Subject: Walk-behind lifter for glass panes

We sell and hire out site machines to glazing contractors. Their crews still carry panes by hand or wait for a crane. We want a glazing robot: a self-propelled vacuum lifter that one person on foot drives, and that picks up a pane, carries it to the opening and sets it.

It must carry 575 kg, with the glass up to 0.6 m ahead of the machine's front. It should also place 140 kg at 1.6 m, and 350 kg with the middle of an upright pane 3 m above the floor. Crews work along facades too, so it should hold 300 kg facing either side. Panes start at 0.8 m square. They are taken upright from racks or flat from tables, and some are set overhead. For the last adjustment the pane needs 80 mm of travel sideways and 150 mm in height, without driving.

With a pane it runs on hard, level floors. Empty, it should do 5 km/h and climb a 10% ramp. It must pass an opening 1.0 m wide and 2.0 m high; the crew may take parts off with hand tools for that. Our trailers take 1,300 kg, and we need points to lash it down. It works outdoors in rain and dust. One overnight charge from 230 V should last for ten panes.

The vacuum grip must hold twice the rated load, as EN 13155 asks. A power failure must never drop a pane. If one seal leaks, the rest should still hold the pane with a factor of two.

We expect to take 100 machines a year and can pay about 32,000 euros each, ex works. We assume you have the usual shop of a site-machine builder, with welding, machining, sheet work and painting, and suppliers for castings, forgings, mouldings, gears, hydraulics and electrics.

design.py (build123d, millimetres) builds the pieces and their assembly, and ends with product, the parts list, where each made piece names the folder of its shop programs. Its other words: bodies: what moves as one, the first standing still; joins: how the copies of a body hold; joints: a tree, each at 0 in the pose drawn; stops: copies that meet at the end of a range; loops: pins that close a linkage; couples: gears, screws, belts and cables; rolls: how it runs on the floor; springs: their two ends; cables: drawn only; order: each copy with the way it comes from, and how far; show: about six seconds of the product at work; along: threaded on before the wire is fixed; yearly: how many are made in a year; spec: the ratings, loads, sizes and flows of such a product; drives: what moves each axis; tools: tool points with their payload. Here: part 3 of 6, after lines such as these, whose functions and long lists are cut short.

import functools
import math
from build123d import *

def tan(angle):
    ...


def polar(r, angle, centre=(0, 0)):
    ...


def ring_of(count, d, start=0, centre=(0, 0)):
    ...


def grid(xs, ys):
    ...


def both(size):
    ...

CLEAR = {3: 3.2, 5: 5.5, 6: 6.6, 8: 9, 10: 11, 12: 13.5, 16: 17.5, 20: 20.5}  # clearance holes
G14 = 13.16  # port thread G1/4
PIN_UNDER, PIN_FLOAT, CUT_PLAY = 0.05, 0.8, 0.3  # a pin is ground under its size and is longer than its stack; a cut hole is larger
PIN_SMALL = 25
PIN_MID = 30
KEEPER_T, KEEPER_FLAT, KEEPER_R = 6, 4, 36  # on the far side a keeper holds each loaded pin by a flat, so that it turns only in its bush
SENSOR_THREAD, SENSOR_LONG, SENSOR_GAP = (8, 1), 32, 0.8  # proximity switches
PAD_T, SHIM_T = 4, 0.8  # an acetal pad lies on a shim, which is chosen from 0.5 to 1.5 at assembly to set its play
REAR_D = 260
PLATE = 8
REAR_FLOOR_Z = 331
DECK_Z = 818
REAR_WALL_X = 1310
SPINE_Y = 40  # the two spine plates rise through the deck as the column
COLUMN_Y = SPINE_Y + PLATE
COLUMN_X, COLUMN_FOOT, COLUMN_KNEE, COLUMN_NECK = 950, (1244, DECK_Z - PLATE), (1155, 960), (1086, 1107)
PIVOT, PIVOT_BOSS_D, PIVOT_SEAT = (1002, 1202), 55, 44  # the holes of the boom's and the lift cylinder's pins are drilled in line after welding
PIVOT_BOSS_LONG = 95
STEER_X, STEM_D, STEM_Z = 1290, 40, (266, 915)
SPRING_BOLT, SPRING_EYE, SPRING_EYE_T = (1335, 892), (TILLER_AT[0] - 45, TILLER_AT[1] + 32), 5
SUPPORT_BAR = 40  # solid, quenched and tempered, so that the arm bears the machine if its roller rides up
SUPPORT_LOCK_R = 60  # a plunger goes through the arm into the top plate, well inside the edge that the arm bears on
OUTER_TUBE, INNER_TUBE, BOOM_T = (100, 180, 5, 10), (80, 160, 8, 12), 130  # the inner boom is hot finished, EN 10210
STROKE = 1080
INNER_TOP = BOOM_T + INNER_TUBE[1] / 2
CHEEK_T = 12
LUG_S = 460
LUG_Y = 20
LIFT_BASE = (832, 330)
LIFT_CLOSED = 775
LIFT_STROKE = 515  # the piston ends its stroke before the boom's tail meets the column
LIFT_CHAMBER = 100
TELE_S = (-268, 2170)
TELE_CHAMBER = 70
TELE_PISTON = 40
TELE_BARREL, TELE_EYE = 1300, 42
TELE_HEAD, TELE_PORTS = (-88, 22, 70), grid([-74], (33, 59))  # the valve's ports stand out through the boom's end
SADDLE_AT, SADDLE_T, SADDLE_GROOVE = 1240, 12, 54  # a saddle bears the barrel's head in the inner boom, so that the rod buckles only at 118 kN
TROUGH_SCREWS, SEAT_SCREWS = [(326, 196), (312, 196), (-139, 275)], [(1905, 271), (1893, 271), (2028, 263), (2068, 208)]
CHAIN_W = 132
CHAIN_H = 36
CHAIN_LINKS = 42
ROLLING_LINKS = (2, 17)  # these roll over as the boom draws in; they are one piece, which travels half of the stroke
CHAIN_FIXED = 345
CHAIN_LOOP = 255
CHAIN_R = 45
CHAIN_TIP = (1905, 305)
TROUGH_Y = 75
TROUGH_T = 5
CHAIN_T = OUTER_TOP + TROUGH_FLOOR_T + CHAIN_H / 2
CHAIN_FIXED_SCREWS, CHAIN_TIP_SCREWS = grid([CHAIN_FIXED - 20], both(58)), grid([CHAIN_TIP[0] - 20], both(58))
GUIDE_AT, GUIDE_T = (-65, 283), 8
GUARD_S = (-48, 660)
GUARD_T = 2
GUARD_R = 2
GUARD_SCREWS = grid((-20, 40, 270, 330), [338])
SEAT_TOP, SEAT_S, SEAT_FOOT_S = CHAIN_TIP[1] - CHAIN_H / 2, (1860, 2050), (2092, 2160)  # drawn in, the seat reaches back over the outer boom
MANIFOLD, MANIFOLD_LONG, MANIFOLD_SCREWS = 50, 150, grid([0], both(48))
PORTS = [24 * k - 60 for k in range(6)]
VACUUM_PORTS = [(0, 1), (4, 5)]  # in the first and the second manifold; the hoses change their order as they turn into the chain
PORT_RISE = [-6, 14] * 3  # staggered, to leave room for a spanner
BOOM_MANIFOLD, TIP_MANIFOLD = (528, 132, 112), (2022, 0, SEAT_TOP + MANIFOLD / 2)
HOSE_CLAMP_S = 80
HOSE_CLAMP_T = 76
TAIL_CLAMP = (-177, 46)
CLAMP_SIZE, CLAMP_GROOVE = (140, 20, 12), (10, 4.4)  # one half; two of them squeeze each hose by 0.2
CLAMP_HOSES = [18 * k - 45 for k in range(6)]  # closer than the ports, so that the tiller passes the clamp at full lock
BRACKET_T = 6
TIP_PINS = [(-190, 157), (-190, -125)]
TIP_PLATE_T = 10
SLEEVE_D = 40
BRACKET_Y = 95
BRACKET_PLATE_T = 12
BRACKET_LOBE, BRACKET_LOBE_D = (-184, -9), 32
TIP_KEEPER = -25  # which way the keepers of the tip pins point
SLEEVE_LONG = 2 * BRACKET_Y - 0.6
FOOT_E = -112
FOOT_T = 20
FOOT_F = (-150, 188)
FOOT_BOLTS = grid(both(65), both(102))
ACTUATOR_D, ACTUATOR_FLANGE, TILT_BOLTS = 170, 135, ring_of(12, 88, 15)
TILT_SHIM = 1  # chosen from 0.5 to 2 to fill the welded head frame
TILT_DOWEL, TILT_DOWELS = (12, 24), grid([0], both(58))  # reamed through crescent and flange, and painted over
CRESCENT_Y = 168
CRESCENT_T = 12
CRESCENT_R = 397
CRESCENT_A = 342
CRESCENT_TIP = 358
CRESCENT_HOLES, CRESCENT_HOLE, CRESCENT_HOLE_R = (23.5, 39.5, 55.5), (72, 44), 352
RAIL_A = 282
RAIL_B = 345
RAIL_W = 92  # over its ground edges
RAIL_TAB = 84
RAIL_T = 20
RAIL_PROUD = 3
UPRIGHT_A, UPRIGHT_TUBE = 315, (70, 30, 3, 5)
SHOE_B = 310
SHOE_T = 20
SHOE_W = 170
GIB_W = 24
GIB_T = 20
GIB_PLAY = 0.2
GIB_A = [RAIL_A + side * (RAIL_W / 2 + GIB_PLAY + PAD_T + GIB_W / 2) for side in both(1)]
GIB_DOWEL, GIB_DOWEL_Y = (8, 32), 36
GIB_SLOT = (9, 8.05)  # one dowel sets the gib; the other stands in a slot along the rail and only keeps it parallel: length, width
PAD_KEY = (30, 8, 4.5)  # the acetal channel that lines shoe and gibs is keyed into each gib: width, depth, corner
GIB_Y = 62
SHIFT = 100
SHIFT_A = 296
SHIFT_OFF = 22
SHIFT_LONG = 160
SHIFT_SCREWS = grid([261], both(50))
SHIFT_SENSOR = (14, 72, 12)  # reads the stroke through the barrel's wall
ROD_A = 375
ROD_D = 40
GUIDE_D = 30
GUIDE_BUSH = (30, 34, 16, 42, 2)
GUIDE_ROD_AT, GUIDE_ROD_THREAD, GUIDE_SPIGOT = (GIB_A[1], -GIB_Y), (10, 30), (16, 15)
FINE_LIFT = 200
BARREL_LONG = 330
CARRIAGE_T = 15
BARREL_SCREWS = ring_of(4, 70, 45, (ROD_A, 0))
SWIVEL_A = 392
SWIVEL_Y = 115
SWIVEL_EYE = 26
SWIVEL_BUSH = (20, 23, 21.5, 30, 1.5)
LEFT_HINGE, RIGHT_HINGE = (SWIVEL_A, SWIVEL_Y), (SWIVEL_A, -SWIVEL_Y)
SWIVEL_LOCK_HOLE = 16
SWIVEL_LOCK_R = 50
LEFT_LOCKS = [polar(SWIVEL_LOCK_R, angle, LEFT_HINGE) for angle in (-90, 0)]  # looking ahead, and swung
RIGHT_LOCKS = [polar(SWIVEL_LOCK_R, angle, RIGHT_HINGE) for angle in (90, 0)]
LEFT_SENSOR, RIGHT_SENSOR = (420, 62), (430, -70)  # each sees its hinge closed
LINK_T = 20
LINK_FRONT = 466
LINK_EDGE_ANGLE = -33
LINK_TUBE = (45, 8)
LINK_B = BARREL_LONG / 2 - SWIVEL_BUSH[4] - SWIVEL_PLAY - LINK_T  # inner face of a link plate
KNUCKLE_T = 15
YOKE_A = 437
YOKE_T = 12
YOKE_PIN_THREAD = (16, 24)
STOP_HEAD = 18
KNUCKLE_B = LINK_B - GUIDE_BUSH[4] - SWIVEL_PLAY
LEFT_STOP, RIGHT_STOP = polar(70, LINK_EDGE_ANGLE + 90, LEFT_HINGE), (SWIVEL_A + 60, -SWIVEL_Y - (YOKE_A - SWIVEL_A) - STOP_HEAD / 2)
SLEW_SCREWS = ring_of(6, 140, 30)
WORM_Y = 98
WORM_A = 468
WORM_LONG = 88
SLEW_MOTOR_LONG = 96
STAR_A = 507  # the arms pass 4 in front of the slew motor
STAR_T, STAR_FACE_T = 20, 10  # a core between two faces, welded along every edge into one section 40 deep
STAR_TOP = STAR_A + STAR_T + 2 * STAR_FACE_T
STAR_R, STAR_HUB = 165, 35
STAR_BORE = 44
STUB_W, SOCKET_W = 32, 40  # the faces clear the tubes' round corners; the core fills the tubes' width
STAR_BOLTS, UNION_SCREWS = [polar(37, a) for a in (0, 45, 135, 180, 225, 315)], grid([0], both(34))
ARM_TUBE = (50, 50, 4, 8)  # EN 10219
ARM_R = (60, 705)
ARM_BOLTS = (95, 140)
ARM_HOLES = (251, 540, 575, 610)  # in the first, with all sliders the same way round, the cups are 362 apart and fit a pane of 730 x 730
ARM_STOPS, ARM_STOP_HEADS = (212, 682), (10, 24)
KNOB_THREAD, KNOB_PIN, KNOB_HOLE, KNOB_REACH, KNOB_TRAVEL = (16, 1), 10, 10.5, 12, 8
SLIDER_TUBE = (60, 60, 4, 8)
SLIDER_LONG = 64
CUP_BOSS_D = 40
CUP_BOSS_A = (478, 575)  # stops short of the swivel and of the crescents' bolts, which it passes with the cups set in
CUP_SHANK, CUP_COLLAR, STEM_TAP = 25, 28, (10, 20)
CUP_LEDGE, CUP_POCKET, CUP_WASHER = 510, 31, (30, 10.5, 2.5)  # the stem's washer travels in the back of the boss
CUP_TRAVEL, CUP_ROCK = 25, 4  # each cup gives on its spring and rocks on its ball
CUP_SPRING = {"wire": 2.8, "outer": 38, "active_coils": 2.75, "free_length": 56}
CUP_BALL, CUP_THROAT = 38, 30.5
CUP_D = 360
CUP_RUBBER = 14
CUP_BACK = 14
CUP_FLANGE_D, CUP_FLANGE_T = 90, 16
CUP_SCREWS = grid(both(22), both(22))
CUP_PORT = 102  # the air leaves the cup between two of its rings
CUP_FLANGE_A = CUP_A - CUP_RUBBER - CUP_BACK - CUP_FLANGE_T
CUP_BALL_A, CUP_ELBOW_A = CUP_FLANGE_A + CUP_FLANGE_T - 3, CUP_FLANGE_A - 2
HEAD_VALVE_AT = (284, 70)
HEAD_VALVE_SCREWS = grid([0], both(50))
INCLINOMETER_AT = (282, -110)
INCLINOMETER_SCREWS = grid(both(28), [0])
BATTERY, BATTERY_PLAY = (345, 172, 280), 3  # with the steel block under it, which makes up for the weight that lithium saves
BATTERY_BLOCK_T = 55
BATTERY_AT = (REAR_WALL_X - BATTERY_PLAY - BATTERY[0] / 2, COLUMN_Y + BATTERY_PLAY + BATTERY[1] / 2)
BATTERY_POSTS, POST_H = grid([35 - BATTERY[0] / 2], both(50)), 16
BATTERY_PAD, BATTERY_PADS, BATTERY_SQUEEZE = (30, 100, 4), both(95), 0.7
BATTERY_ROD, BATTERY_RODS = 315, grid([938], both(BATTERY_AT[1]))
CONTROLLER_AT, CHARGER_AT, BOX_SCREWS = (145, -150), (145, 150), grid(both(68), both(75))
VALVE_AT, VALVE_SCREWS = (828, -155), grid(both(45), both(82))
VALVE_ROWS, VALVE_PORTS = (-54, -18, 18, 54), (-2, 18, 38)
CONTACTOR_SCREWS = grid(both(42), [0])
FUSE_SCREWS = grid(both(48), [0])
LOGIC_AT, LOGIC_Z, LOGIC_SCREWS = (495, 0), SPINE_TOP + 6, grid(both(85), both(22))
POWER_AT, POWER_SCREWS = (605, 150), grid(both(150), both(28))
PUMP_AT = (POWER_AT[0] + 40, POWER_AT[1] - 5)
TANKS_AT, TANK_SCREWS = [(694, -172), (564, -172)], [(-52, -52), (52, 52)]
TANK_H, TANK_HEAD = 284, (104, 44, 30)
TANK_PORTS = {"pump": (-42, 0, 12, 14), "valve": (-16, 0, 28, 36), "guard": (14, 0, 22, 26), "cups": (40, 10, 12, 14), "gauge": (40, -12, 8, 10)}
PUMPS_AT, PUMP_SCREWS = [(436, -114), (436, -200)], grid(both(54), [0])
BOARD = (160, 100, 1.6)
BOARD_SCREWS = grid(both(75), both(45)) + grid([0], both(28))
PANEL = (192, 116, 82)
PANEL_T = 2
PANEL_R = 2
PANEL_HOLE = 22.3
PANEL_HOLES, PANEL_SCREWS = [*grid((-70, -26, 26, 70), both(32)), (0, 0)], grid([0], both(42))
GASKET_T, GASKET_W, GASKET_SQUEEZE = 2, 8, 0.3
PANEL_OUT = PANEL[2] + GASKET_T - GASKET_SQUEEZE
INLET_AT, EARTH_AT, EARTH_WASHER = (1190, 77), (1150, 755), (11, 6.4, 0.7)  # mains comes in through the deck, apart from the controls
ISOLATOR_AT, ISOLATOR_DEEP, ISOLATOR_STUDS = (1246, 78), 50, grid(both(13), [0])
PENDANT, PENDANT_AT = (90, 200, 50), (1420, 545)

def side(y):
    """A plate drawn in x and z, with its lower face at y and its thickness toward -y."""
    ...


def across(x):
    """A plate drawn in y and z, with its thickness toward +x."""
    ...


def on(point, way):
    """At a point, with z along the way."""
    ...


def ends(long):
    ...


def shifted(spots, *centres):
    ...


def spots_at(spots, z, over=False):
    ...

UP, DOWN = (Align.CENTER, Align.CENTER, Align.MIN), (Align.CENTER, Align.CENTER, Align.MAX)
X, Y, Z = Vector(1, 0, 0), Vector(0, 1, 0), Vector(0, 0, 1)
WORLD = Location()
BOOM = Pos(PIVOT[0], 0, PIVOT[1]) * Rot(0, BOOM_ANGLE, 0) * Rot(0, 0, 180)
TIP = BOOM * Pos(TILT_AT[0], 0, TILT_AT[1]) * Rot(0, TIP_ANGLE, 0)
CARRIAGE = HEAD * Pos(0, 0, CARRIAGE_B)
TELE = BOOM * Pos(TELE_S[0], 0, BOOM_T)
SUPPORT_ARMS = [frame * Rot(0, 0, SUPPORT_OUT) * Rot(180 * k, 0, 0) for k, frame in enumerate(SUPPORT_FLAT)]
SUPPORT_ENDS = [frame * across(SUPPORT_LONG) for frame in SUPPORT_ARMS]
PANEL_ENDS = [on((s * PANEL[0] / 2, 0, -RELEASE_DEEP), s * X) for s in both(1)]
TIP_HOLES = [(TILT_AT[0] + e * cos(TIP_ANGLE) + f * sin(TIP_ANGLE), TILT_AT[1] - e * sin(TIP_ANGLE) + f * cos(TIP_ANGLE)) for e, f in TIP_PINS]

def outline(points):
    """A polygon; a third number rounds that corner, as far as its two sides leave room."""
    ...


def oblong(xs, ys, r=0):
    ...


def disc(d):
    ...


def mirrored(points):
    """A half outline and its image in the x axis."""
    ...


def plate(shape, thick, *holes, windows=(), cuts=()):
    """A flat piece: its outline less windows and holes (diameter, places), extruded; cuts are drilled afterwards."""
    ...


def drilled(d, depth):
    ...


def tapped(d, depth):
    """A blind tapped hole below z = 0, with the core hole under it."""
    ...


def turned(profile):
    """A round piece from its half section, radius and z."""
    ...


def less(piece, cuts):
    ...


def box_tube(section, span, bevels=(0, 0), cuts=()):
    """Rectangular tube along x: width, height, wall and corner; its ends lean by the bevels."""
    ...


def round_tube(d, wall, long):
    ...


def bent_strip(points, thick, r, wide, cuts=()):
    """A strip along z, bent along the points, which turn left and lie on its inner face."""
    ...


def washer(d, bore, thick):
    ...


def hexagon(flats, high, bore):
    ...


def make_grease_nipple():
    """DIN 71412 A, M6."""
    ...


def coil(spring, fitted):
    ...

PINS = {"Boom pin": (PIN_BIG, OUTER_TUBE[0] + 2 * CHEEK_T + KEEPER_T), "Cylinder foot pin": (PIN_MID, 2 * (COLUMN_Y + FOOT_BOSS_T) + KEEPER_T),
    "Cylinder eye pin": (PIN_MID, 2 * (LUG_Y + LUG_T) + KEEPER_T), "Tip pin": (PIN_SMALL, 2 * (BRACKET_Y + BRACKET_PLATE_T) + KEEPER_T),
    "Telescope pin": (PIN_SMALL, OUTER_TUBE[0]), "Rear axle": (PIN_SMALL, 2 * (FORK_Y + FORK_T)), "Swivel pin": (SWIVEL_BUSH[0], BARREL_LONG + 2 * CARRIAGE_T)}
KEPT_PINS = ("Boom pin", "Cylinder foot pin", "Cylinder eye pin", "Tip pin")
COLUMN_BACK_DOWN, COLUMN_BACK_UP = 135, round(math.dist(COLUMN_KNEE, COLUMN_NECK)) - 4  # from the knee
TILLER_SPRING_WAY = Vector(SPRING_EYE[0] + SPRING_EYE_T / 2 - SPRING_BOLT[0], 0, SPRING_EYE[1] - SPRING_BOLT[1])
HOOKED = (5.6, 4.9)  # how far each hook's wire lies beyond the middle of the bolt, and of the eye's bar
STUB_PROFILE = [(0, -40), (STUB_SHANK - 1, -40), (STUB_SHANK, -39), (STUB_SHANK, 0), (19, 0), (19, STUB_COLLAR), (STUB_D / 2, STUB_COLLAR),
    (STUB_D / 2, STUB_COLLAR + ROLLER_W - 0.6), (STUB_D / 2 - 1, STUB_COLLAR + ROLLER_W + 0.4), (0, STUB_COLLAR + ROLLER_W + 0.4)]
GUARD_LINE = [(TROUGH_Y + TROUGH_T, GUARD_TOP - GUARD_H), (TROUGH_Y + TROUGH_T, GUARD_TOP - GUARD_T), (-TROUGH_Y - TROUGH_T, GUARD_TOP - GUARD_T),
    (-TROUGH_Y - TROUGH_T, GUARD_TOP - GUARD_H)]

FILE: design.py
def make_chain_guard():
    return bent_strip(GUARD_LINE, GUARD_T, GUARD_R, GUARD_S[1] - GUARD_S[0],
        [on((-TROUGH_Y - 20, t, s - sum(GUARD_S) / 2), -X) * drilled(CLEAR[5], 20) for s, t in GUARD_SCREWS])


def chain_path():
    top = CHAIN_T + 2 * CHAIN_R
    with BuildLine() as line:
        Line((CHAIN_FIXED, CHAIN_T), (CHAIN_LOOP, CHAIN_T))
        ThreePointArc((CHAIN_LOOP, CHAIN_T), (CHAIN_LOOP - CHAIN_R, CHAIN_T + CHAIN_R), (CHAIN_LOOP, top))
        Polyline((CHAIN_LOOP, top), (CHAIN_TIP[0] - 80, CHAIN_TIP[1]), CHAIN_TIP)
    return line.wire()


def chain_links(links, screws=(), t=0):
    """These links of the chain, counted from the trough: two bands with cross bars, and the bracket that screws go into."""
    path = chain_path()
    point, heading = (lambda k: path @ (k / CHAIN_LINKS)), (lambda k: path % (k / CHAIN_LINKS))
    spot = lambda k, out: point(k) + Vector(heading(k).Y, -heading(k).X) * out
    steps = lambda k: ((0.04, 0), *[(f, 0) for f in (0.3, 0.55) if point(k + f).X < CHAIN_LOOP + CHAIN_H], (0.8, 0), (0.92, 4))
    edge = [(links[0], 4), *[(k + f, dent) for k in links for f, dent in steps(k)], (links[-1] + 1, 4)]
    band = [spot(k, s * (CHAIN_H / 2 - dent)) for s in both(1) for k, dent in edge[::s]]
    bars = [(spot(k + 0.4, s * 15), heading(k + 0.4)) for k in links if 0 < k < CHAIN_LINKS - 1 for s in both(1)]
    with BuildPart() as run:
        with Locations(*[Pos(at.X, 0, at.Y) * Rot(0, -math.degrees(math.atan2(way.Y, way.X)), 0) for at, way in bars]):
            Box(14, CHAIN_W - 6, 4)
        extrude([side(y) * outline([(p.X, p.Y) for p in band]).face() for y in (CHAIN_W / 2, 6 - CHAIN_W / 2)], 6, dir=-Y)
        if screws:
            with Locations((screws[0][0], 0, t - CHAIN_H / 2)):
                Box(30, CHAIN_W, 9, align=UP)
            add([place * drilled(6, 14) for place in spots_at(screws, t - CHAIN_H / 2, True)], mode=Mode.SUBTRACT)
    return run.part


def make_lower_chain():
    return chain_links(range(ROLLING_LINKS[0]), CHAIN_FIXED_SCREWS, CHAIN_T)


def make_chain_loop():
    return chain_links(range(*ROLLING_LINKS))


def make_upper_chain():
    return chain_links(range(ROLLING_LINKS[1], CHAIN_LINKS), CHAIN_TIP_SCREWS, CHAIN_TIP[1])


def make_seat_side():
    foot = INNER_TOP + BRACKET_T
    return plate(outline([(SEAT_S[0] - 8, SEAT_TOP - 1), (SEAT_S[1], SEAT_TOP - 1, 5), (2075, foot + 24, 20), (SEAT_FOOT_S[1], foot + 6, 5),
        (SEAT_FOOT_S[1], INNER_TOP - 8, 5), (2080, INNER_TOP - 22, 30), (1965, 165, 15), (1915, 186, 15), (SEAT_S[0] - 8, SEAT_TOP - 12)]), TROUGH_T, (5, SEAT_SCREWS))


def make_seat():
    return plate(oblong(SEAT_S, both(TROUGH_Y)), BRACKET_T, (CLEAR[6], CHAIN_TIP_SCREWS + shifted(MANIFOLD_SCREWS, TIP_MANIFOLD)))


def make_seat_foot():
    return plate(oblong(SEAT_FOOT_S, both(TROUGH_Y)), BRACKET_T)


def make_manifold():
    """Six passages, each with a G1/4 port at both ends."""
    with BuildPart() as block:
        Box(MANIFOLD, MANIFOLD_LONG, MANIFOLD)
        for y, z in zip(PORTS, PORT_RISE):
            add([on((s * MANIFOLD / 2, y, z), s * X) * drilled(G14, 14) for s in both(1)], mode=Mode.SUBTRACT)
            add(on((MANIFOLD / 2, y, z), X) * drilled(11.8, MANIFOLD), mode=Mode.SUBTRACT)
        add([place * tapped(6, 12) for place in spots_at(MANIFOLD_SCREWS, -MANIFOLD / 2, True)], mode=Mode.SUBTRACT)
    return block.part


def make_hose_bracket():
    """Stands off the left side of the boom, under the manifold."""
    return plate(outline(mirrored([(OUTER_TUBE[0] / 2, 25), (BOOM_MANIFOLD[1] + MANIFOLD_LONG / 2, 25, 5)])), BRACKET_T,
        (6.6, [(BOOM_MANIFOLD[1] + y, 0) for _, y in MANIFOLD_SCREWS]))


CLAMP_SCREWS, CLAMP_OUT = grid(both(61), [0]), 7


def make_clamp_bracket():
    return plate(outline(mirrored([(OUTER_TUBE[0] / 2 + CHEEK_T, 12), (BOOM_MANIFOLD[1] + CLAMP_OUT + CLAMP_SIZE[0] / 2 + 2, 12, 5)])), BRACKET_T,
        (6, shifted(CLAMP_SCREWS, (BOOM_MANIFOLD[1] + CLAMP_OUT, 0))))


def make_hose_clamp():
    """One half of a clamp for six hoses; its grooved face is at z = 0."""
    d, deep = CLAMP_GROOVE
    with BuildPart() as clamp:
        Box(*CLAMP_SIZE, align=DOWN)
        add([on((y, CLAMP_SIZE[1] / 2, d / 2 - deep), Y) * drilled(d, CLAMP_SIZE[1]) for y in CLAMP_HOSES], mode=Mode.SUBTRACT)
        add([place * drilled(CLEAR[6], CLAMP_SIZE[2]) for place in spots_at(CLAMP_SCREWS, 0)], mode=Mode.SUBTRACT)
    return clamp.part


def ram_barrel(bore, d, head, long, rod, chamber, eye, pin, wide):
    """A welded cylinder along x, from the cross tube at its foot."""
    with BuildPart() as barrel:
        add(across(0) * turned([(0, eye / 2 - 4), (d / 2, eye / 2 - 4), (d / 2, long - 90), (head / 2, long - 88), (head / 2, long - 2), (head / 2 - 2, long),
            (rod / 2 + 0.05, long), (rod / 2 + 0.05, chamber[1]), (bore / 2, chamber[1]), (bore / 2, chamber[0]), (0, chamber[0])]))
        Cylinder(eye / 2, wide, rotation=(90, 0, 0))
        Cylinder(pin / 2, wide, rotation=(90, 0, 0), mode=Mode.SUBTRACT)
    return barrel.part


def ram_rod(bore, rod, piston, long, eye, pin, wide):
    """Piston, rod and eye; the eye's pin lies at x = 0."""
    with BuildPart() as part:
        add(across(-long) * turned([(0, 0), (bore / 2 - 0.05, 0), (bore / 2 - 0.05, piston), (rod / 2, piston), (rod / 2, long - pin / 2 - 2),
            (0, long - pin / 2 - 2)]))
        Cylinder(eye / 2, wide, rotation=(90, 0, 0))
        Cylinder(pin / 2, wide, rotation=(90, 0, 0), mode=Mode.SUBTRACT)
    return part.part

def make_lift_barrel():
    with BuildPart() as barrel:
        add(ram_barrel(63, 73, 80, LIFT_CLOSED - 36, 35, (LIFT_CHAMBER, LIFT_CHAMBER + LIFT_STROKE + 50), 60, PIN_MID, 2 * SPINE_Y - 1))
        with Locations((240, 0, 34)):
            Box(80, 50, 40, align=UP)  # counterbalance valve and pressure sensor
        with Locations((665, 0, 34)):
            Cylinder(11, 26, align=UP)  # rod-side port
        add(on((0, 0, 29.5), Z) * make_grease_nipple())
    return barrel.part


def make_lift_rod():
    with BuildPart() as rod:
        add(ram_rod(63, 35, 50, LIFT_CLOSED - LIFT_CHAMBER, 60, PIN_MID, 2 * LUG_Y - 1))
        add(Rot(0, -25, 0) * on((0, 0, 29.5), Z) * make_grease_nipple())
    return rod.part


TELE_SOCKETS, SADDLE_TAP = [on((x, 25, z), Y) for x, z in TELE_PORTS], Pos(SADDLE_AT + SADDLE_T / 2, 0, SADDLE_GROOVE / 2)


def make_telescope_barrel():
    back, low, high = TELE_HEAD
    with BuildPart() as barrel:
        add(ram_barrel(50, 60, 62, TELE_BARREL, 35, (TELE_CHAMBER, TELE_CHAMBER + STROKE + TELE_PISTON), TELE_EYE, PIN_SMALL, OUTER_TUBE[0] - 2 * OUTER_TUBE[2] - 1))
        add(across(SADDLE_AT - 0.2) * washer(70, SADDLE_GROOVE, SADDLE_T + 0.4), mode=Mode.SUBTRACT)
        add(side(25) * plate(outline([(back, low), (-16, low), (-16, 27), (100, 27), (100, 59), (-46, 59), (-57, high), (back, high)]), 50))  # double holding valve
        add([socket * drilled(G14, 14) for socket in TELE_SOCKETS] + [SADDLE_TAP * drilled(5, 7)], mode=Mode.SUBTRACT)
    return barrel.part


def make_telescope_rod():
    return ram_rod(50, 35, TELE_PISTON, TELE_S[1] - TELE_S[0] - TELE_CHAMBER - STROKE, 50, PIN_SMALL, INNER_TUBE[0] - 2 * INNER_TUBE[2] - 1)


# ---------------------------------------------------------------- boom tip and tilt
def make_tip_plate():
    (s1, t1), (s0, t0) = TIP_HOLES
    shape = outline([(2130, 62, 15), (2097, 194, 10), (2215, 200, 40), (s1 - 28, t1 + 45, 32), (s1 + 46, t1 + 16, 32), (s0 + 18, t0 - 46, 32),
        (s0 - 45, t0 - 20, 32)])
    return plate(shape, TIP_PLATE_T, (SLEEVE_D + CUT_PLAY, TIP_HOLES), (PIN_SMALL, [(TELE_S[1], BOOM_T)]))


def make_tip_sleeve():
    return round_tube(SLEEVE_D, (SLEEVE_D - PIN_SMALL) / 2, SLEEVE_LONG)


def make_bracket_plate():
    with BuildSketch() as shape:
        add(outline([(FOOT_E - 12, FOOT_F[0] - 4, 5), (FOOT_E - 12, FOOT_F[1] + 4, 8), (-168, 204, 30), (-228, 184, 30), (-228, 132, 30), (-180, 92, 50),
            (-172, 0, 200), (-184, -70, 50), (-226, -102, 30), (-226, -152, 30), (-190, -166, 30)]))
        with Locations(BRACKET_LOBE):
            Circle(BRACKET_LOBE_D / 2)
    return plate(shape.sketch, BRACKET_PLATE_T, (PIN_SMALL, TIP_PINS), (8, [polar(KEEPER_R, TIP_KEEPER, pin) for pin in TIP_PINS]))


def make_foot_plate():
    return plate(oblong(both(BRACKET_Y), FOOT_F), FOOT_T, (16, FOOT_BOLTS), windows=[oblong(both(42), (-80, 120), 25)])


def make_actuator_housing():
    with BuildPart() as housing:
        Cylinder(ACTUATOR_D / 2, 2 * CRESCENT_Y - 44, rotation=(90, 0, 0))
        chamfer(housing.edges().filter_by(GeomType.CIRCLE), 6)
        add(across(FOOT_E) * plate(oblong(both(88), both(122), 10), 22, (CLEAR[16], FOOT_BOLTS)))
        with Locations((FOOT_E + 42, 0, 0)):
            Box(42, 176, 100)
        with Locations((-10, 0, ACTUATOR_D / 2 - 8)):
            Box(60, 80, 32, align=UP)  # holding valves
        Cylinder(45.05, 2 * CRESCENT_Y, rotation=(90, 0, 0), mode=Mode.SUBTRACT)
    return housing.part


FLANGE_Y = CRESCENT_Y - TILT_SHIM


def make_actuator_shaft():
    y, back = FLANGE_Y, CRESCENT_Y - 21.9
    shaft = turned(mirrored([(0, y), (ACTUATOR_FLANGE / 2 - 1, y), (ACTUATOR_FLANGE / 2, y - 1), (ACTUATOR_FLANGE / 2, back), (45, back)]))
    return less(shaft, [end * place * drilled(d, deep) for end in ends(2 * y) for d, deep, spots in ((10, 20, TILT_BOLTS), (TILT_DOWEL[0], 14, TILT_DOWELS))
        for place in spots_at(spots, 0)])


def make_tilt_shim():
    return plate(disc(ACTUATOR_FLANGE), TILT_SHIM, (60, [(0, 0)]), (CLEAR[10], TILT_BOLTS), (TILT_DOWEL[0] + 0.5, TILT_DOWELS))


# ---------------------------------------------------------------- head
def make_crescent():
    with BuildSketch() as shape:
        with Locations((CRESCENT_A, 0)):
            Circle(CRESCENT_R)
        add(oblong((-100, CRESCENT_TIP), both(500)), mode=Mode.INTERSECT)
        add(outline(mirrored([(400, 298), (235, 292, 200), (128, 245, 160), (56, 110, 260)])), mode=Mode.SUBTRACT)
        fillet(shape.vertices().filter_by(lambda v: abs(v.X - CRESCENT_TIP) < 0.01), 42)
        with Locations(*[Pos(*polar(CRESCENT_HOLE_R, 180 + s * angle, (CRESCENT_A, 0))) * Rot(0, 0, 90 + s * angle) for angle in CRESCENT_HOLES for s in both(1)]):
            SlotOverall(*CRESCENT_HOLE, mode=Mode.SUBTRACT)
        with Locations(*grid([RAIL_A], both(RAIL_B))):
            Rectangle(RAIL_TAB + 0.4, RAIL_T + 0.4, mode=Mode.SUBTRACT)
    return plate(shape.sketch, CRESCENT_T, (CLEAR[10], TILT_BOLTS), (TILT_DOWEL[0], TILT_DOWELS))


def make_rail(wide=RAIL_W):
    """Its shoulders set the crescents' distance."""
    long = CRESCENT_Y + CRESCENT_T + RAIL_PROUD
    half = [(RAIL_A + s * w / 2, y) for s in (1, -1) for w, y in ((wide, CRESCENT_Y), (RAIL_TAB, CRESCENT_Y), (RAIL_TAB, long))[::s]]
    return plate(outline(mirrored(half)), RAIL_T, (6, shifted(HEAD_VALVE_SCREWS, HEAD_VALVE_AT) + shifted(INCLINOMETER_SCREWS, INCLINOMETER_AT)))


def make_upright():
    return box_tube(UPRIGHT_TUBE, both(RAIL_B - RAIL_T / 2))


def make_shoe():
    shape = outline(mirrored([(GIB_A[0] - GIB_W / 2, SHOE_W / 2, 6), (GIB_A[1] + GIB_W / 2 + 4, SHOE_W / 2, 6), (GIB_A[1] + GIB_W / 2 + 8, 42, 10),
        (ROD_A + 28, 26, 20)]))
    return plate(shape, SHOE_T, (CLEAR[20], [(ROD_A, 0)]), (GUIDE_SPIGOT[0], [GUIDE_ROD_AT]), (GIB_DOWEL[0], grid(GIB_A, both(GIB_DOWEL_Y))),
        (10, [p for p in grid(GIB_A, both(GIB_Y)) if p != GUIDE_ROD_AT] + SHIFT_SCREWS))


def key_corners(a, way, play=0):
    """The corners of a key that stands out from the line at a, toward +a or -a."""
    wide, deep, r = PAD_KEY
    y, tip = way * (wide / 2 + play), a + way * (deep + play)
    return [(a, -y, r), (tip, -y, 3), (tip, y, 3), (a, y, r)]


def shoe_pad_outline():
    w, long = RAIL_W / 2 + GIB_PLAY + PAD_T, SHOE_W / 2
    return outline([corner for s in (1, -1) for corner in ((s * w, -s * long, 1), *key_corners(s * w, s), (s * w, s * long, 1))])


SHOE_PAD_H = GIB_T - SHIM_T


def make_shoe_pad():
    """A channel: the rail's face runs on its floor, and the rail's edges between its walls."""
    with BuildPart() as pad:
        extrude(shoe_pad_outline(), SHOE_PAD_H, dir=Z)
        with Locations((0, 0, PAD_T)):
            Box(RAIL_W + 2 * GIB_PLAY, SHOE_W, SHOE_PAD_H, align=UP, mode=Mode.SUBTRACT)
    return pad.part


def make_shoe_shim():
    return plate(shoe_pad_outline(), SHIM_T)


def gib_outline():
    w, long = GIB_W / 2, SHOE_W / 2
    return outline([(w, -long, 4), (w, long, 4), (-w, long, 4), *key_corners(-w, 1, CUT_PLAY / 2)[::-1], (-w, -long, 4)])


def make_gib():
    with BuildSketch() as slot:
        with Locations((0, GIB_DOWEL_Y)):
            SlotOverall(*GIB_SLOT, rotation=90)
    return plate(gib_outline(), GIB_T, (CLEAR[10], grid([0], both(GIB_Y))), (GIB_DOWEL[0], [(0, -GIB_DOWEL_Y)]), windows=[slot.sketch])


def make_shift_barrel():
    """A through-rod cylinder along y, with a foot on z = 0."""
    with BuildPart() as barrel:
        with Locations((SHIFT_A, 0, SHIFT_OFF)):
            Cylinder(SHIFT_OFF - 1, SHIFT_LONG, rotation=(90, 0, 0))
        add(plate(oblong((SHIFT_SCREWS[0][0] - 12, SHIFT_A + 12), both(65), 4), 12, (CLEAR[10], SHIFT_SCREWS)))
        with Locations((SHIFT_A - SHIFT_OFF - 4, 0, SHIFT_OFF)):
            Box(*SHIFT_SENSOR)
        with Locations((SHIFT_A, 0, SHIFT_OFF)):
            Cylinder(16, SHIFT + 20, rotation=(90, 0, 0), mode=Mode.SUBTRACT)
            Cylinder(10.03, SHIFT_LONG, rotation=(90, 0, 0), mode=Mode.SUBTRACT)
    return barrel.part


SHIFT_ROD_Y = (SHIFT_LONG + SHIFT) / 2


def make_shift_rod():
    rod = turned(mirrored([(0, SHIFT_ROD_Y), (9, SHIFT_ROD_Y), (10, SHIFT_ROD_Y - 1), (10, 10), (15.95, 10)]))
    return less(rod, [end * drilled(10, 24) for end in ends(2 * SHIFT_ROD_Y)])


def make_fine_lift_barrel():
    h, chamber = BARREL_LONG / 2, FINE_LIFT / 2 + 20
    barrel = turned(mirrored([(25, chamber), (ROD_D / 2 + 0.03, chamber), (ROD_D / 2 + 0.03, h), (45, h), (45, h - 20), (32.5, h - 20)]))
    return less(barrel, [end * place * drilled(10, 20) for end in ends(BARREL_LONG) for place in spots_at(shifted(BARREL_SCREWS, (-ROD_A, 0)), 0)])


def make_fine_lift_rod():
    """A through rod, which is also the column that the carriage rides on."""
    return turned(mirrored([(0, SHOE_B + 46), (9, SHOE_B + 46), (10, SHOE_B + 45), (10, SHOE_B), (ROD_D / 2, SHOE_B), (ROD_D / 2, 20), (24.95, 20)]))


def guide_rod_profile():
    """One half; a spigot at each end seats the rod in its shoe."""
    r, spigot, end = (GUIDE_D - PIN_UNDER) / 2, GUIDE_SPIGOT[0] / 2 - 0.01, SHOE_B + GUIDE_SPIGOT[1]
    return [(0, end), (spigot - 0.5, end), (spigot, end - 0.5), (spigot, SHOE_B), (r - 1, SHOE_B), (r, SHOE_B - 1)]


def make_guide_rod():
    profile = guide_rod_profile()
    return less(turned(mirrored(profile)), [place * tapped(*GUIDE_ROD_THREAD) for place in ends(2 * profile[0][1])])


def make_carriage_plate():
    """Carries the left hinge, with a lock hole for each end of its swing and the stop that ends it."""
    back, front, side_y = SWIVEL_A - SWIVEL_EYE, SWIVEL_A + SWIVEL_LOCK_R + 22, LEFT_STOP[1] + 16
    shape = outline([(320, 50, 20), (back - 6, 90, 20), (back - 6, SWIVEL_Y + SWIVEL_EYE, 30), (LEFT_STOP[0] - 10, side_y, 16), (front, side_y, 30),
        (front, 92, 20), (424, 45, 30), (424, -24, 20), (408, -46, 12), (372, -46, 5), (372, -86, 16), (320, -86, 22)])
    return plate(shape, CARRIAGE_T, (ROD_D + 2, [(ROD_A, 0)]), (GUIDE_BUSH[1], [GUIDE_ROD_AT]), (CLEAR[10], BARREL_SCREWS), (SWIVEL_BUSH[0], [LEFT_HINGE]),
        (SWIVEL_LOCK_HOLE, LEFT_LOCKS), (12, [LEFT_STOP]), (SENSOR_THREAD[0], [LEFT_SENSOR]))


def make_link_plate():
    """Looking ahead, its throat lies on the fine lift's flange; swung left, its slanted edge lies on the stop screw."""
    back, y, throat = SWIVEL_A - SWIVEL_EYE, SWIVEL_Y + SWIVEL_EYE, ROD_A + 45.3
    origin = polar(STOP_HEAD / 2, LINK_EDGE_ANGLE - 90, LEFT_HINGE)
    edge = lambda a: (a, origin[1] + (a - origin[0]) * tan(LINK_EDGE_ANGLE))
    lobe = RIGHT_STOP[1] - 15
    shape = outline([(back, y, 25), (423, y, 25), (*edge(423), 10), (*edge(LINK_FRONT), 20), (LINK_FRONT, lobe, 14), (RIGHT_STOP[0] - 10, lobe, 14),
        (SWIVEL_A + 8, -y, 20), (back, -y, 25), (back, -50, 8), (throat, -50, 45), (throat, 50, 45), (back, 50, 8)])
    return plate(shape, LINK_T, (SWIVEL_BUSH[1], [LEFT_HINGE]), (YOKE_PIN_THREAD[0] + 0.5, [RIGHT_HINGE]), (SWIVEL_LOCK_HOLE, LEFT_LOCKS[:1] + RIGHT_LOCKS),
        (12, [RIGHT_STOP]), (SENSOR_THREAD[0], [RIGHT_SENSOR]))


def make_link_tube():
    return round_tube(*LINK_TUBE, 2 * LINK_B)


def make_yoke_pin():
    """Screwed between the link's plates, it is also the link's second post."""
    with BuildPart() as pin:
        Cylinder((GUIDE_D - PIN_UNDER) / 2, 2 * LINK_B)
        chamfer(pin.edges().filter_by(GeomType.CIRCLE), 1)
        with Locations(*ends(2 * LINK_B)):
            add(tapped(*YOKE_PIN_THREAD), mode=Mode.SUBTRACT)
    return pin.part


def make_knuckle():
    """Looking ahead, its far end lies on the link's tube; swung right, its front edge lies on the stop screw."""
    back, y, rest = SWIVEL_A - SWIVEL_EYE, SWIVEL_Y + SWIVEL_EYE, SWIVEL_A + LINK_TUBE[0] / 2 + 0.3
    shape = outline([(YOKE_A, -y, 6), (YOKE_A, SWIVEL_Y + 12, 4), (rest, SWIVEL_Y + 12, 4), (rest, -10, 40), (402, -42, 20), (back, -44, 10), (back, -y, 25)])
    return plate(shape, KNUCKLE_T, (GUIDE_BUSH[1], [RIGHT_HINGE]), (SWIVEL_LOCK_HOLE, RIGHT_LOCKS[:1]))


UNION_TAIL = 26


def make_yoke_plate():
    """The waist in its right edge lets the vacuum hoses through."""
    b, y = KNUCKLE_B - KNUCKLE_T, SWIVEL_Y + SWIVEL_EYE - 8
    shape = outline(mirrored([(92, b), (-y, b), (-y, 95, 15), (-85, 40, 25)]))
    return plate(shape, YOKE_T, (CLEAR[10], SLEW_SCREWS), windows=[oblong(both(UNION_TAIL / 2 + 0.2), both(UNION_TAIL / 2 + 0.2))])


def make_slew_housing():
    with BuildPart() as housing:
        add(turned([(40, YOKE_A), (85, YOKE_A), (85, 478), (82, 481), (50.05, 481), (50.05, 467), (58, 467), (58, 452), (40, 452)]))
        with Locations((WORM_Y, 0, WORM_A)):
            Cylinder(28, WORM_LONG, rotation=(90, 0, 0))
        add(on((WORM_Y, WORM_LONG / 2, WORM_A), Y) * turned([(0, 0), (22, 0), (22, 8), (29, 8), (29, SLEW_MOTOR_LONG, 4), (0, SLEW_MOTOR_LONG)]))  # oil motor
        add([place * drilled(10, 20) for place in spots_at(SLEW_SCREWS, YOKE_A, True)], mode=Mode.SUBTRACT)
    return housing.part


def make_slew_ring():
    ring = turned([(STAR_BORE / 2, 452.1), (57.9, 452.1), (57.9, 466.9), (50, 466.9), (50, STAR_A), (STAR_BORE / 2, STAR_A)])
    return less(ring, [place * drilled(10, 24) for place in spots_at(STAR_BOLTS, STAR_A)])


def make_union_stator():
    with BuildPart() as stator:
        add(turned([(0, YOKE_A), (20, YOKE_A), (20, 500), (12.05, 500), (12.05, 460), (15, 460), (15, 450), (0, 450)]))
        with Locations((0, 0, YOKE_A)):
            Box(UNION_TAIL, UNION_TAIL, YOKE_T + 14, align=DOWN)
    return stator.part


def make_union_rotor():
    top = STAR_TOP
    with BuildPart() as rotor:
        add(turned([(0, 450.1), (14.9, 450.1), (14.9, 459.9), (12, 459.9), (12, top), (19, top), (19, top + 40, 3), (0, top + 40)]))
        add(Pos(0, 0, top) * plate(oblong(both(13), both(42), 11), 6, (CLEAR[6], UNION_SCREWS)))
        with Locations((0, 0, top + 26)):
            Cylinder(7, 60, rotation=(0, 90, 0))
            Cylinder(6.5, 50, rotation=(90, 0, 0))
    return rotor.part


def star(wide, thick, *holes):
    """Eight stubs: the arms go on the square ones for long panes, on the diagonal ones for small panes."""
    with BuildSketch() as shape:
        with PolarLocations(0, 4, 0, 180):
            RectangleRounded(2 * STAR_R + wide - SOCKET_W, wide, 3)
        Circle(STAR_HUB + wide / 2)
    return plate(shape.sketch, thick, (STAR_BORE, [(0, 0)]), (CLEAR[10], STAR_BOLTS), *holes)


STAR_SCREWS = [p for r in ARM_BOLTS for p in ring_of(8, 2 * r)]


def make_star_back():
    return star(STUB_W, STAR_FACE_T)


def make_star_base():
    return star(SOCKET_W, STAR_T, (10, STAR_SCREWS), (CLEAR[6], UNION_SCREWS))


def make_star():
    return star(STUB_W, STAR_FACE_T, (6, UNION_SCREWS), (10, STAR_SCREWS))


def make_cup_arm():
    h = ARM_TUBE[1] / 2
    front = [Pos(r, 0, h) * drilled(d, 6) for d, radii in ((CLEAR[10], ARM_BOLTS), (KNOB_HOLE, ARM_HOLES)) for r in radii]
    return box_tube(ARM_TUBE, ARM_R, cuts=front + [on((r, 0, -h), -Z) * drilled(6, 6) for r in ARM_STOPS])


def make_arm_plug():
    w, _, wall, r = ARM_TUBE
    with BuildPart() as plug:
        extrude(oblong(both(w / 2), both(w / 2), r), 5, dir=Z)
        fillet(plug.edges().group_by(Axis.Z)[-1], 2)
        extrude(oblong(both(w / 2 - wall), both(w / 2 - wall), r - wall), 17, dir=-Z)
        extrude(oblong(both(w / 2 - wall - 3), both(w / 2 - wall - 3), 2), 17, dir=-Z, mode=Mode.SUBTRACT)
    return plug.part


def make_slider():
    return box_tube(SLIDER_TUBE, both(SLIDER_LONG / 2), cuts=[Pos(0, 0, SLIDER_TUBE[1] / 2) * drilled(KNOB_THREAD[0], 6)])


def cup_boss_profile():
    (back, front), r, bore = CUP_BOSS_A, CUP_BOSS_D / 2, CUP_SHANK / 2
    return [(CUP_POCKET / 2, back), (r - 1, back), (r, back + 1), (r, front - 0.5), (r - 0.5, front), (bore + 0.5, front), (bore, front - 0.5), (bore, CUP_LEDGE),
        (CUP_POCKET / 2, CUP_LEDGE)]


def make_cup_boss():
    return turned(cup_boss_profile())


def ball_edge(ball, d):
    """Where a ball about the cup's pivot is d across, on the side away from the glass."""
    return d / 2, CUP_BALL_A - math.sqrt(ball**2 - d**2) / 2


def with_arc(points, radius):
    """A round piece whose half section closes, from its last point to its first, by an arc."""
    with BuildPart() as piece:
        with BuildSketch(Plane.XZ):
            with BuildLine():
                Polyline(*points)
                RadiusArc(points[-1], points[0], -radius)
            make_face()
        revolve(axis=Axis.Z)
    return piece.part


def cup_stem_profile():
    """From the ball's rim over the button that the cup presses on, to the shank and the collar that ends its travel."""
    r, collar, button = CUP_SHANK / 2 - 0.05, CUP_BOSS_A[1] + CUP_TRAVEL, CUP_FLANGE_A + CUP_FLANGE_T - 0.2
    return [(CUP_BALL / 2, CUP_BALL_A), (2.5, CUP_BALL_A), (2.5, button), (0, button), (0, CUP_LEDGE), (r - 0.5, CUP_LEDGE), (r, CUP_LEDGE + 0.5), (r, collar),
        (CUP_COLLAR / 2, collar), ball_edge(CUP_BALL, CUP_COLLAR)]


def make_cup_stem():
    return less(with_arc(cup_stem_profile(), CUP_BALL / 2), [on((0, 0, CUP_LEDGE), -Z) * tapped(*STEM_TAP)])


CUP_SEAT = CUP_BALL + 0.1


def cup_flange_profile():
    back, front, r = CUP_FLANGE_A, CUP_FLANGE_A + CUP_FLANGE_T, CUP_FLANGE_D / 2
    return [(CUP_SEAT / 2, CUP_BALL_A), (CUP_SEAT / 2, front), (r - 1, front), (r, front - 1), (r, back + 1), (r - 1, back), (CUP_THROAT / 2, back),
        ball_edge(CUP_SEAT, CUP_THROAT)]


def make_cup_flange():
    """The ball's seat; the cup's back plate closes it."""
    return less(with_arc(cup_flange_profile(), CUP_SEAT / 2), [place * drilled(8, CUP_FLANGE_T) for place in spots_at(CUP_SCREWS, CUP_FLANGE_A + CUP_FLANGE_T)])


def make_cup_spring():
    return coil(CUP_SPRING, CUP_FLANGE_A - CUP_BOSS_A[1])


def make_cup_rubber():
    """The sealing lip, and rings that bear on the glass. Its screws seat in the maker's sealed inserts."""
    r, back = CUP_D / 2, -CUP_RUBBER
    rings = [(at + step, z) for at in (140, 115, 90, 65) for step, z in ((3, -7), (2, -4), (-2, -4), (-3, -7))]
    rubber = turned([(0, back), (r - 14, back), (r, -2), (r, 0), (r - 5, 0), (r - 20, -7), *rings, (0, -7)])
    sunk = turned([(0, 0), (8.96, 0), (4.5, -4.46), (4.5, -10), (0, -10)])
    return less(rubber, [place * sunk for place in spots_at(CUP_SCREWS, -7)] + [Pos(CUP_PORT, 0, 0) * drilled(8, CUP_RUBBER)])


def make_cup_back():
    r = CUP_D / 2 - 12
    with BuildPart() as back:
        add(turned([(0, 0), (55, 0), (r, CUP_BACK - 5), (r, CUP_BACK), (0, CUP_BACK)]))
        add([place * drilled(CLEAR[8], CUP_BACK) for place in spots_at(CUP_SCREWS, CUP_BACK)], mode=Mode.SUBTRACT)
        with Locations((CUP_PORT, 0, 8)):
            Cylinder(10, 34, align=DOWN)  # hose elbow
        add([Pos(CUP_PORT, 0, CUP_BACK) * drilled(8, CUP_BACK + 22), on((CUP_PORT + 10, 0, CUP_ELBOW_A - CUP_FLANGE_A - CUP_FLANGE_T), X) * drilled(7, 10)], mode=Mode.SUBTRACT)
    return back.part


# ---------------------------------------------------------------- supply, valves and controls
def unit(foot, thick, d, screws, *blocks):
    """A bought unit on its mounting plate; each block is x, y, z and either three sizes or a diameter and a height."""
    with BuildPart() as part:
        add(plate(oblong(both(foot[0] / 2), both(foot[1] / 2), 4), thick, (CLEAR[d], screws)))
        for x, y, z, *size in blocks:
            foot_print = oblong(both(size[0] / 2), both(size[1] / 2), min(size[:2]) / 12) if len(size) == 3 else disc(size[0])
            extrude(Pos(x, y, z) * foot_print, size[-1], dir=Z)
    return part.part


def make_battery():
    long, wide, high = BATTERY
    with BuildPart() as battery:
        extrude(Pos(0, 0, BATTERY_BLOCK_T) * oblong(both(long / 2), both(wide / 2), 8), high - BATTERY_BLOCK_T, dir=Z)
        with Locations(*spots_at(BATTERY_POSTS, high)):
            Cylinder(9, POST_H, align=UP)
    return battery.part


def make_battery_block():
    return plate(oblong(both(BATTERY[0] / 2), both(BATTERY[1] / 2), 8), BATTERY_BLOCK_T)


def make_battery_bar():
    """Its rear end lies in the rear wall; a rod draws its front end down."""
    return plate(oblong((BATTERY_RODS[0][0] - 14, REAR_WALL_X + 12), both(BATTERY_PAD[0] / 2), 6), PLATE, (CLEAR[8], [(BATTERY_RODS[0][0], 0)]))


def make_battery_pad():
    return plate(oblong(both(BATTERY_PAD[1] / 2), both(BATTERY_PAD[0] / 2), 3), BATTERY_PAD[2])


def make_traction_controller():
    return unit((155, 170), 6, 6, BOX_SCREWS, (0, 0, 6, 150, 125, 50), *[(x, 30, 56, 14, 12) for x in (-56, -28, 0, 28, 56)], (0, -35, 56, 50, 22, 14))


def make_charger():
    return unit((155, 170), 6, 6, BOX_SCREWS, (0, 0, 6, 150, 125, 55), *[(0, y, 61, 140, 4, 14) for y in range(-50, 51, 20)])


def make_valve_block():
    return unit((110, 184), 10, 6, VALVE_SCREWS, (0, 0, 10, 100, 146, 68), *[(x, y, 78, 30, 55) for x, y in grid([-32], VALVE_ROWS)],
        *[(x, y, 78, 15, 22) for x, y in grid(VALVE_PORTS[:2], VALVE_ROWS) + grid(VALVE_PORTS[2:], VALVE_ROWS[2:])])


def make_contactor():
    return unit((100, 56), 4, 6, CONTACTOR_SCREWS, (0, 0, 4, 62, 54, 79), *[(x, 0, 83, 12, 18) for x in both(18)])


def make_fuse_box():
    return unit((112, 40), 4, 6, FUSE_SCREWS, (0, 0, 4, 78, 36, 28), *[(x, 0, 32, 12, 14) for x in both(26)])


def make_valve_controller():
    return unit((190, 70), 4, 6, LOGIC_SCREWS, (0, 0, 4, 150, 68, 36), *[(x, 0, 40, 40, 24, 16) for x in both(40)])


def make_power_unit():
    """Oil tank with its filler and the hand pump, and on it the pump's block, the motor and two terminals."""
    x, y = PUMP_AT[0] - POWER_AT[0], PUMP_AT[1] - POWER_AT[1]
    return unit((324, 160), 4, 8, POWER_SCREWS, (0, 0, 4, 270, 160, 192), (-100, 52, 196, 45, 28), (-85, -30, 196, 60, 44, 45), (-85, -30, 241, 20, 45),
        (x, y, 196, 130, 130, 55), (x, y, 251, 112, 135), *[(x + dx, y, 386, 12, 15) for dx in both(22)])


def make_vacuum_tank():
    with BuildPart() as tank:
        add(plate(oblong(both(62), both(62), 8), 4, (CLEAR[8], TANK_SCREWS)))
        add(turned([(0, 4), (54, 4), (54, TANK_H - 4, 35), (14, TANK_H - 4), (14, TANK_H), (0, TANK_H)]))
        with Locations((0, 0, TANK_H)):
            Box(*TANK_HEAD, align=UP)
        for x, y, d, high in TANK_PORTS.values():
            with Locations((x, y, TANK_H + TANK_HEAD[2])):
                Cylinder(d / 2, high, align=UP)
    return tank.part


def make_vacuum_pump():
    return unit((124, 78), 4, 6, PUMP_SCREWS, (0, 0, 4, 90, 74, 70), (-8, 0, 74, 62, 85), (34, 0, 74, 18, 40))


def make_head_valve():
    return unit((76, 120), 8, 6, HEAD_VALVE_SCREWS, (0, 0, 8, 76, 84, 28))


def make_inclinometer():
    return unit((72, 40), 4, 6, INCLINOMETER_SCREWS, (0, 0, 4, 40, 38, 18))


def make_vacuum_board():
    return plate(oblong(both(BOARD[0] / 2), both(BOARD[1] / 2)), BOARD[2], (CLEAR[3], BOARD_SCREWS))


PANEL_NOTCH, PANEL_SEAM = 4.5, 0.2  # the relief at each bend's end, and the gap at each corner


def make_panel():
    """A tray of four flanges, its face at z = 0. The flanges meet at the corners, which are welded shut with their reliefs."""
    long, wide, deep = PANEL
    with BuildPart() as tray:
        for turn, a, b in ((0, long, wide), (90, wide, long)):
            line = [(a / 2 - PANEL_T, -deep), (a / 2 - PANEL_T, -PANEL_T), (PANEL_T - a / 2, -PANEL_T), (PANEL_T - a / 2, -deep)]
            add(Rot(0, 0, turn) * Rot(90, 0, 0) * bent_strip(line, PANEL_T, PANEL_R, b - 2 * PANEL_NOTCH))
            flange = plate(oblong(both(b / 2 - PANEL_T - PANEL_SEAM), (-deep, -PANEL_NOTCH)), PANEL_T)
            add([Rot(0, 0, turn + half) * across(a / 2 - PANEL_T) * flange for half in (0, 180)])
        add([place * drilled(PANEL_HOLE, PANEL_T) for place in spots_at(PANEL_HOLES, 0) + PANEL_ENDS], mode=Mode.SUBTRACT)
        add([place * drilled(CLEAR[6], PANEL_T) for place in spots_at(PANEL_SCREWS, 0)], mode=Mode.SUBTRACT)
    return tray.part


def make_panel_gasket():
    frame = lambda out: oblong(both((PANEL[0] - PANEL_T + out) / 2), both((PANEL[1] - PANEL_T + out) / 2), 2)
    return plate(frame(GASKET_W), GASKET_T, windows=[frame(-GASKET_W)])

def make_panel_spacer():
    return round_tube(14, 3.5, PANEL_OUT - PANEL_T)


def panel_part(head):
    """A unit for a 22 mm panel hole, with the given head."""
    return turned([(0, -42), (10, -42), (10, -14), (11, -14), (11, 0), (14.75, 0), *head])


def make_stop_button():
    return panel_part([(14.75, 11), (9, 11), (9, 20), (20, 20), (20, 39, 9), (0, 39)])


def make_release_button():
    """Its cap lies deep in a shroud."""
    return panel_part([(18, 0), (18, 24), (15.5, 24), (15.5, 11), (11, 11), (11, 13), (0, 13)])


def make_lamp():
    return panel_part([(14.75, 6), (12, 6), (12, 20, 8), (0, 20)])


def make_socket():
    """With its plug or cap."""
    return panel_part([(14.75, 4), (12, 4), (12, 10), (14, 10), (14, 22), (8, 30), (0, 30)])


def make_pendant():
    """Two joysticks, two rockers and a stop button; a magnet in its back parks it."""
    wide, long, deep = PENDANT
    stick = turned([(0, 0), (15, 0), (6, 16), (4, 28), (9, 31), (9, 46, 6), (0, 46)])
    with BuildPart() as pendant:
        extrude(oblong(both(wide / 2), both(long / 2), 18), deep, dir=Z)
        fillet(pendant.edges().group_by(Axis.Z)[-1], 6)
        with Locations(*spots_at(grid(both(22), [0]), deep)):
            add(stick)
        with Locations(*spots_at(grid(both(20), [55]), deep)):
            Box(16, 32, 8, align=UP)
        with Locations((0, -62, deep)):
            add(turned([(0, 0), (10, 0), (10, 12), (19, 12), (19, 28, 8), (0, 28)]))
    return pendant.part


def make_push_button():
    return panel_part([(14.75, 11), (11, 11), (11, 13), (0, 13)])


def make_selector():
    with BuildPart() as selector:
        add(make_push_button())
        Box(26, 6, 26, align=UP)
    return selector.part


def make_gauge():
    return panel_part([(20, 0), (20, 16, 2), (0, 16)])


def make_isolator():
    """Comes up through the deck, whose underside is at z = 0; its key pulls out when it is off."""
    with BuildPart() as switch:
        add(turned([(0, 15 - ISOLATOR_DEEP), (24, 15 - ISOLATOR_DEEP, 3), (24, 0), (11, 0), (11, 18), (6, 18), (6, 22), (0, 22)]))
        with Locations((0, 0, 22)):
            Box(20, 6, 16, align=UP)
        with Locations(*spots_at(ISOLATOR_STUDS, -ISOLATOR_DEEP)):
            Cylinder(7, 15, align=UP)
    return switch.part


def make_battery_gauge():
    return panel_part([(14.75, 6, 1), (0, 6)])


def make_panel_nut():
    return hexagon(27, 3, 22)


# ---------------------------------------------------------------- places
def pin_at(frame, x, z):
    return frame * Pos(x, 0, z) * Rot(90, 0, 0)


def kept_at(frame, x, z, turn=0):
    """A pin with a keeper stands out further on that side."""
    return pin_at(frame, x, z) * Pos(0, 0, KEEPER_T / 2) * Rot(0, 0, turn)


def clamp_at(s, t, lean):
    return BOOM * Pos(s, 0, t) * Rot(0, lean, 0) * Rot(0, 0, 90)


PIN_PLACES = [("Rear axle", pin_at(WORLD, STEER_X, REAR_D / 2)), ("Cylinder foot pin", kept_at(WORLD, *LIFT_BASE, 90)),
    ("Cylinder eye pin", kept_at(BOOM, LUG_S, 0, 180)), *[("Telescope pin", pin_at(BOOM, s, BOOM_T)) for s in TELE_S],
    *[("Tip pin", kept_at(TIP, *at, TIP_KEEPER)) for at in TIP_PINS], ("Swivel pin", CARRIAGE * Pos(*LEFT_HINGE)), ("Boom pin", kept_at(BOOM, 0, 0))]
PIN_ENDS = [place * end for name, place in PIN_PLACES for end in ends(PINS[name][1] + PIN_FLOAT)]
CAPS, BOOM_PIN_ENDS = PIN_ENDS[:-2] + [end * Pos(0, 0, STUB_PROFILE[-1][1]) for end in SUPPORT_ENDS], PIN_ENDS[-2:]
KEEPERS, KEEPER_BLANKS = zip(*[[place * end for end in ends(PINS[name][1])] for name, place in PIN_PLACES if name in KEPT_PINS])  # outer faces of each stack
GUIDES = [BOOM * on((GUIDE_AT[0], s * (TROUGH_Y + TROUGH_T), GUIDE_AT[1]), s * Y) for s in both(1)]
MANIFOLDS = [BOOM * Pos(BOOM_MANIFOLD), BOOM * Pos(TIP_MANIFOLD)]
OIL_SOCKETS, VACUUM_SOCKETS = ([block * on((s * MANIFOLD / 2, PORTS[k], PORT_RISE[k]), s * X) for s in both(1) for block, ports in zip(MANIFOLDS, VACUUM_PORTS)
    for k in range(6) if (k in ports) == vacuum] for vacuum in (False, True))
OIL_SOCKETS += [TELE * socket for socket in TELE_SOCKETS]
CLAMPS, CLAMP_Y = [clamp_at(HOSE_CLAMP_S, HOSE_CLAMP_T, 0), clamp_at(*TAIL_CLAMP, -90)], BOOM_MANIFOLD[1] + CLAMP_OUT
COLUMN_BACK = Pos(COLUMN_KNEE[0], 0, COLUMN_KNEE[1]) * Rot(0, -math.degrees(math.atan2(COLUMN_NECK[1] - COLUMN_KNEE[1], COLUMN_NECK[0] - COLUMN_KNEE[0])),
    0) * Pos(-COLUMN_BACK_DOWN, 0, 4)
PIVOT_BOSS = pin_at(WORLD, *PIVOT) * Pos(0, 0, -PIVOT_BOSS_LONG / 2)
PLUNGERS = [arm * on((SUPPORT_LOCK_R, 0, -SUPPORT_BAR / 2), -Z) for arm in SUPPORT_ARMS]
TILLER_SPRING_AT = Plane((SPRING_BOLT[0], 0, SPRING_BOLT[1]), x_dir=Y.cross(TILLER_SPRING_WAY), z_dir=TILLER_SPRING_WAY).offset(-HOOKED[0]).location
BATTERIES = spots_at(grid(BATTERY_AT[:1], both(BATTERY_AT[1])), REAR_FLOOR_Z)
INLET, ISOLATOR, EARTH_STUD = Pos(*INLET_AT, DECK_Z), Pos(*ISOLATOR_AT, DECK_Z - PLATE), on((EARTH_AT[0], COLUMN_Y, EARTH_AT[1]), Y)
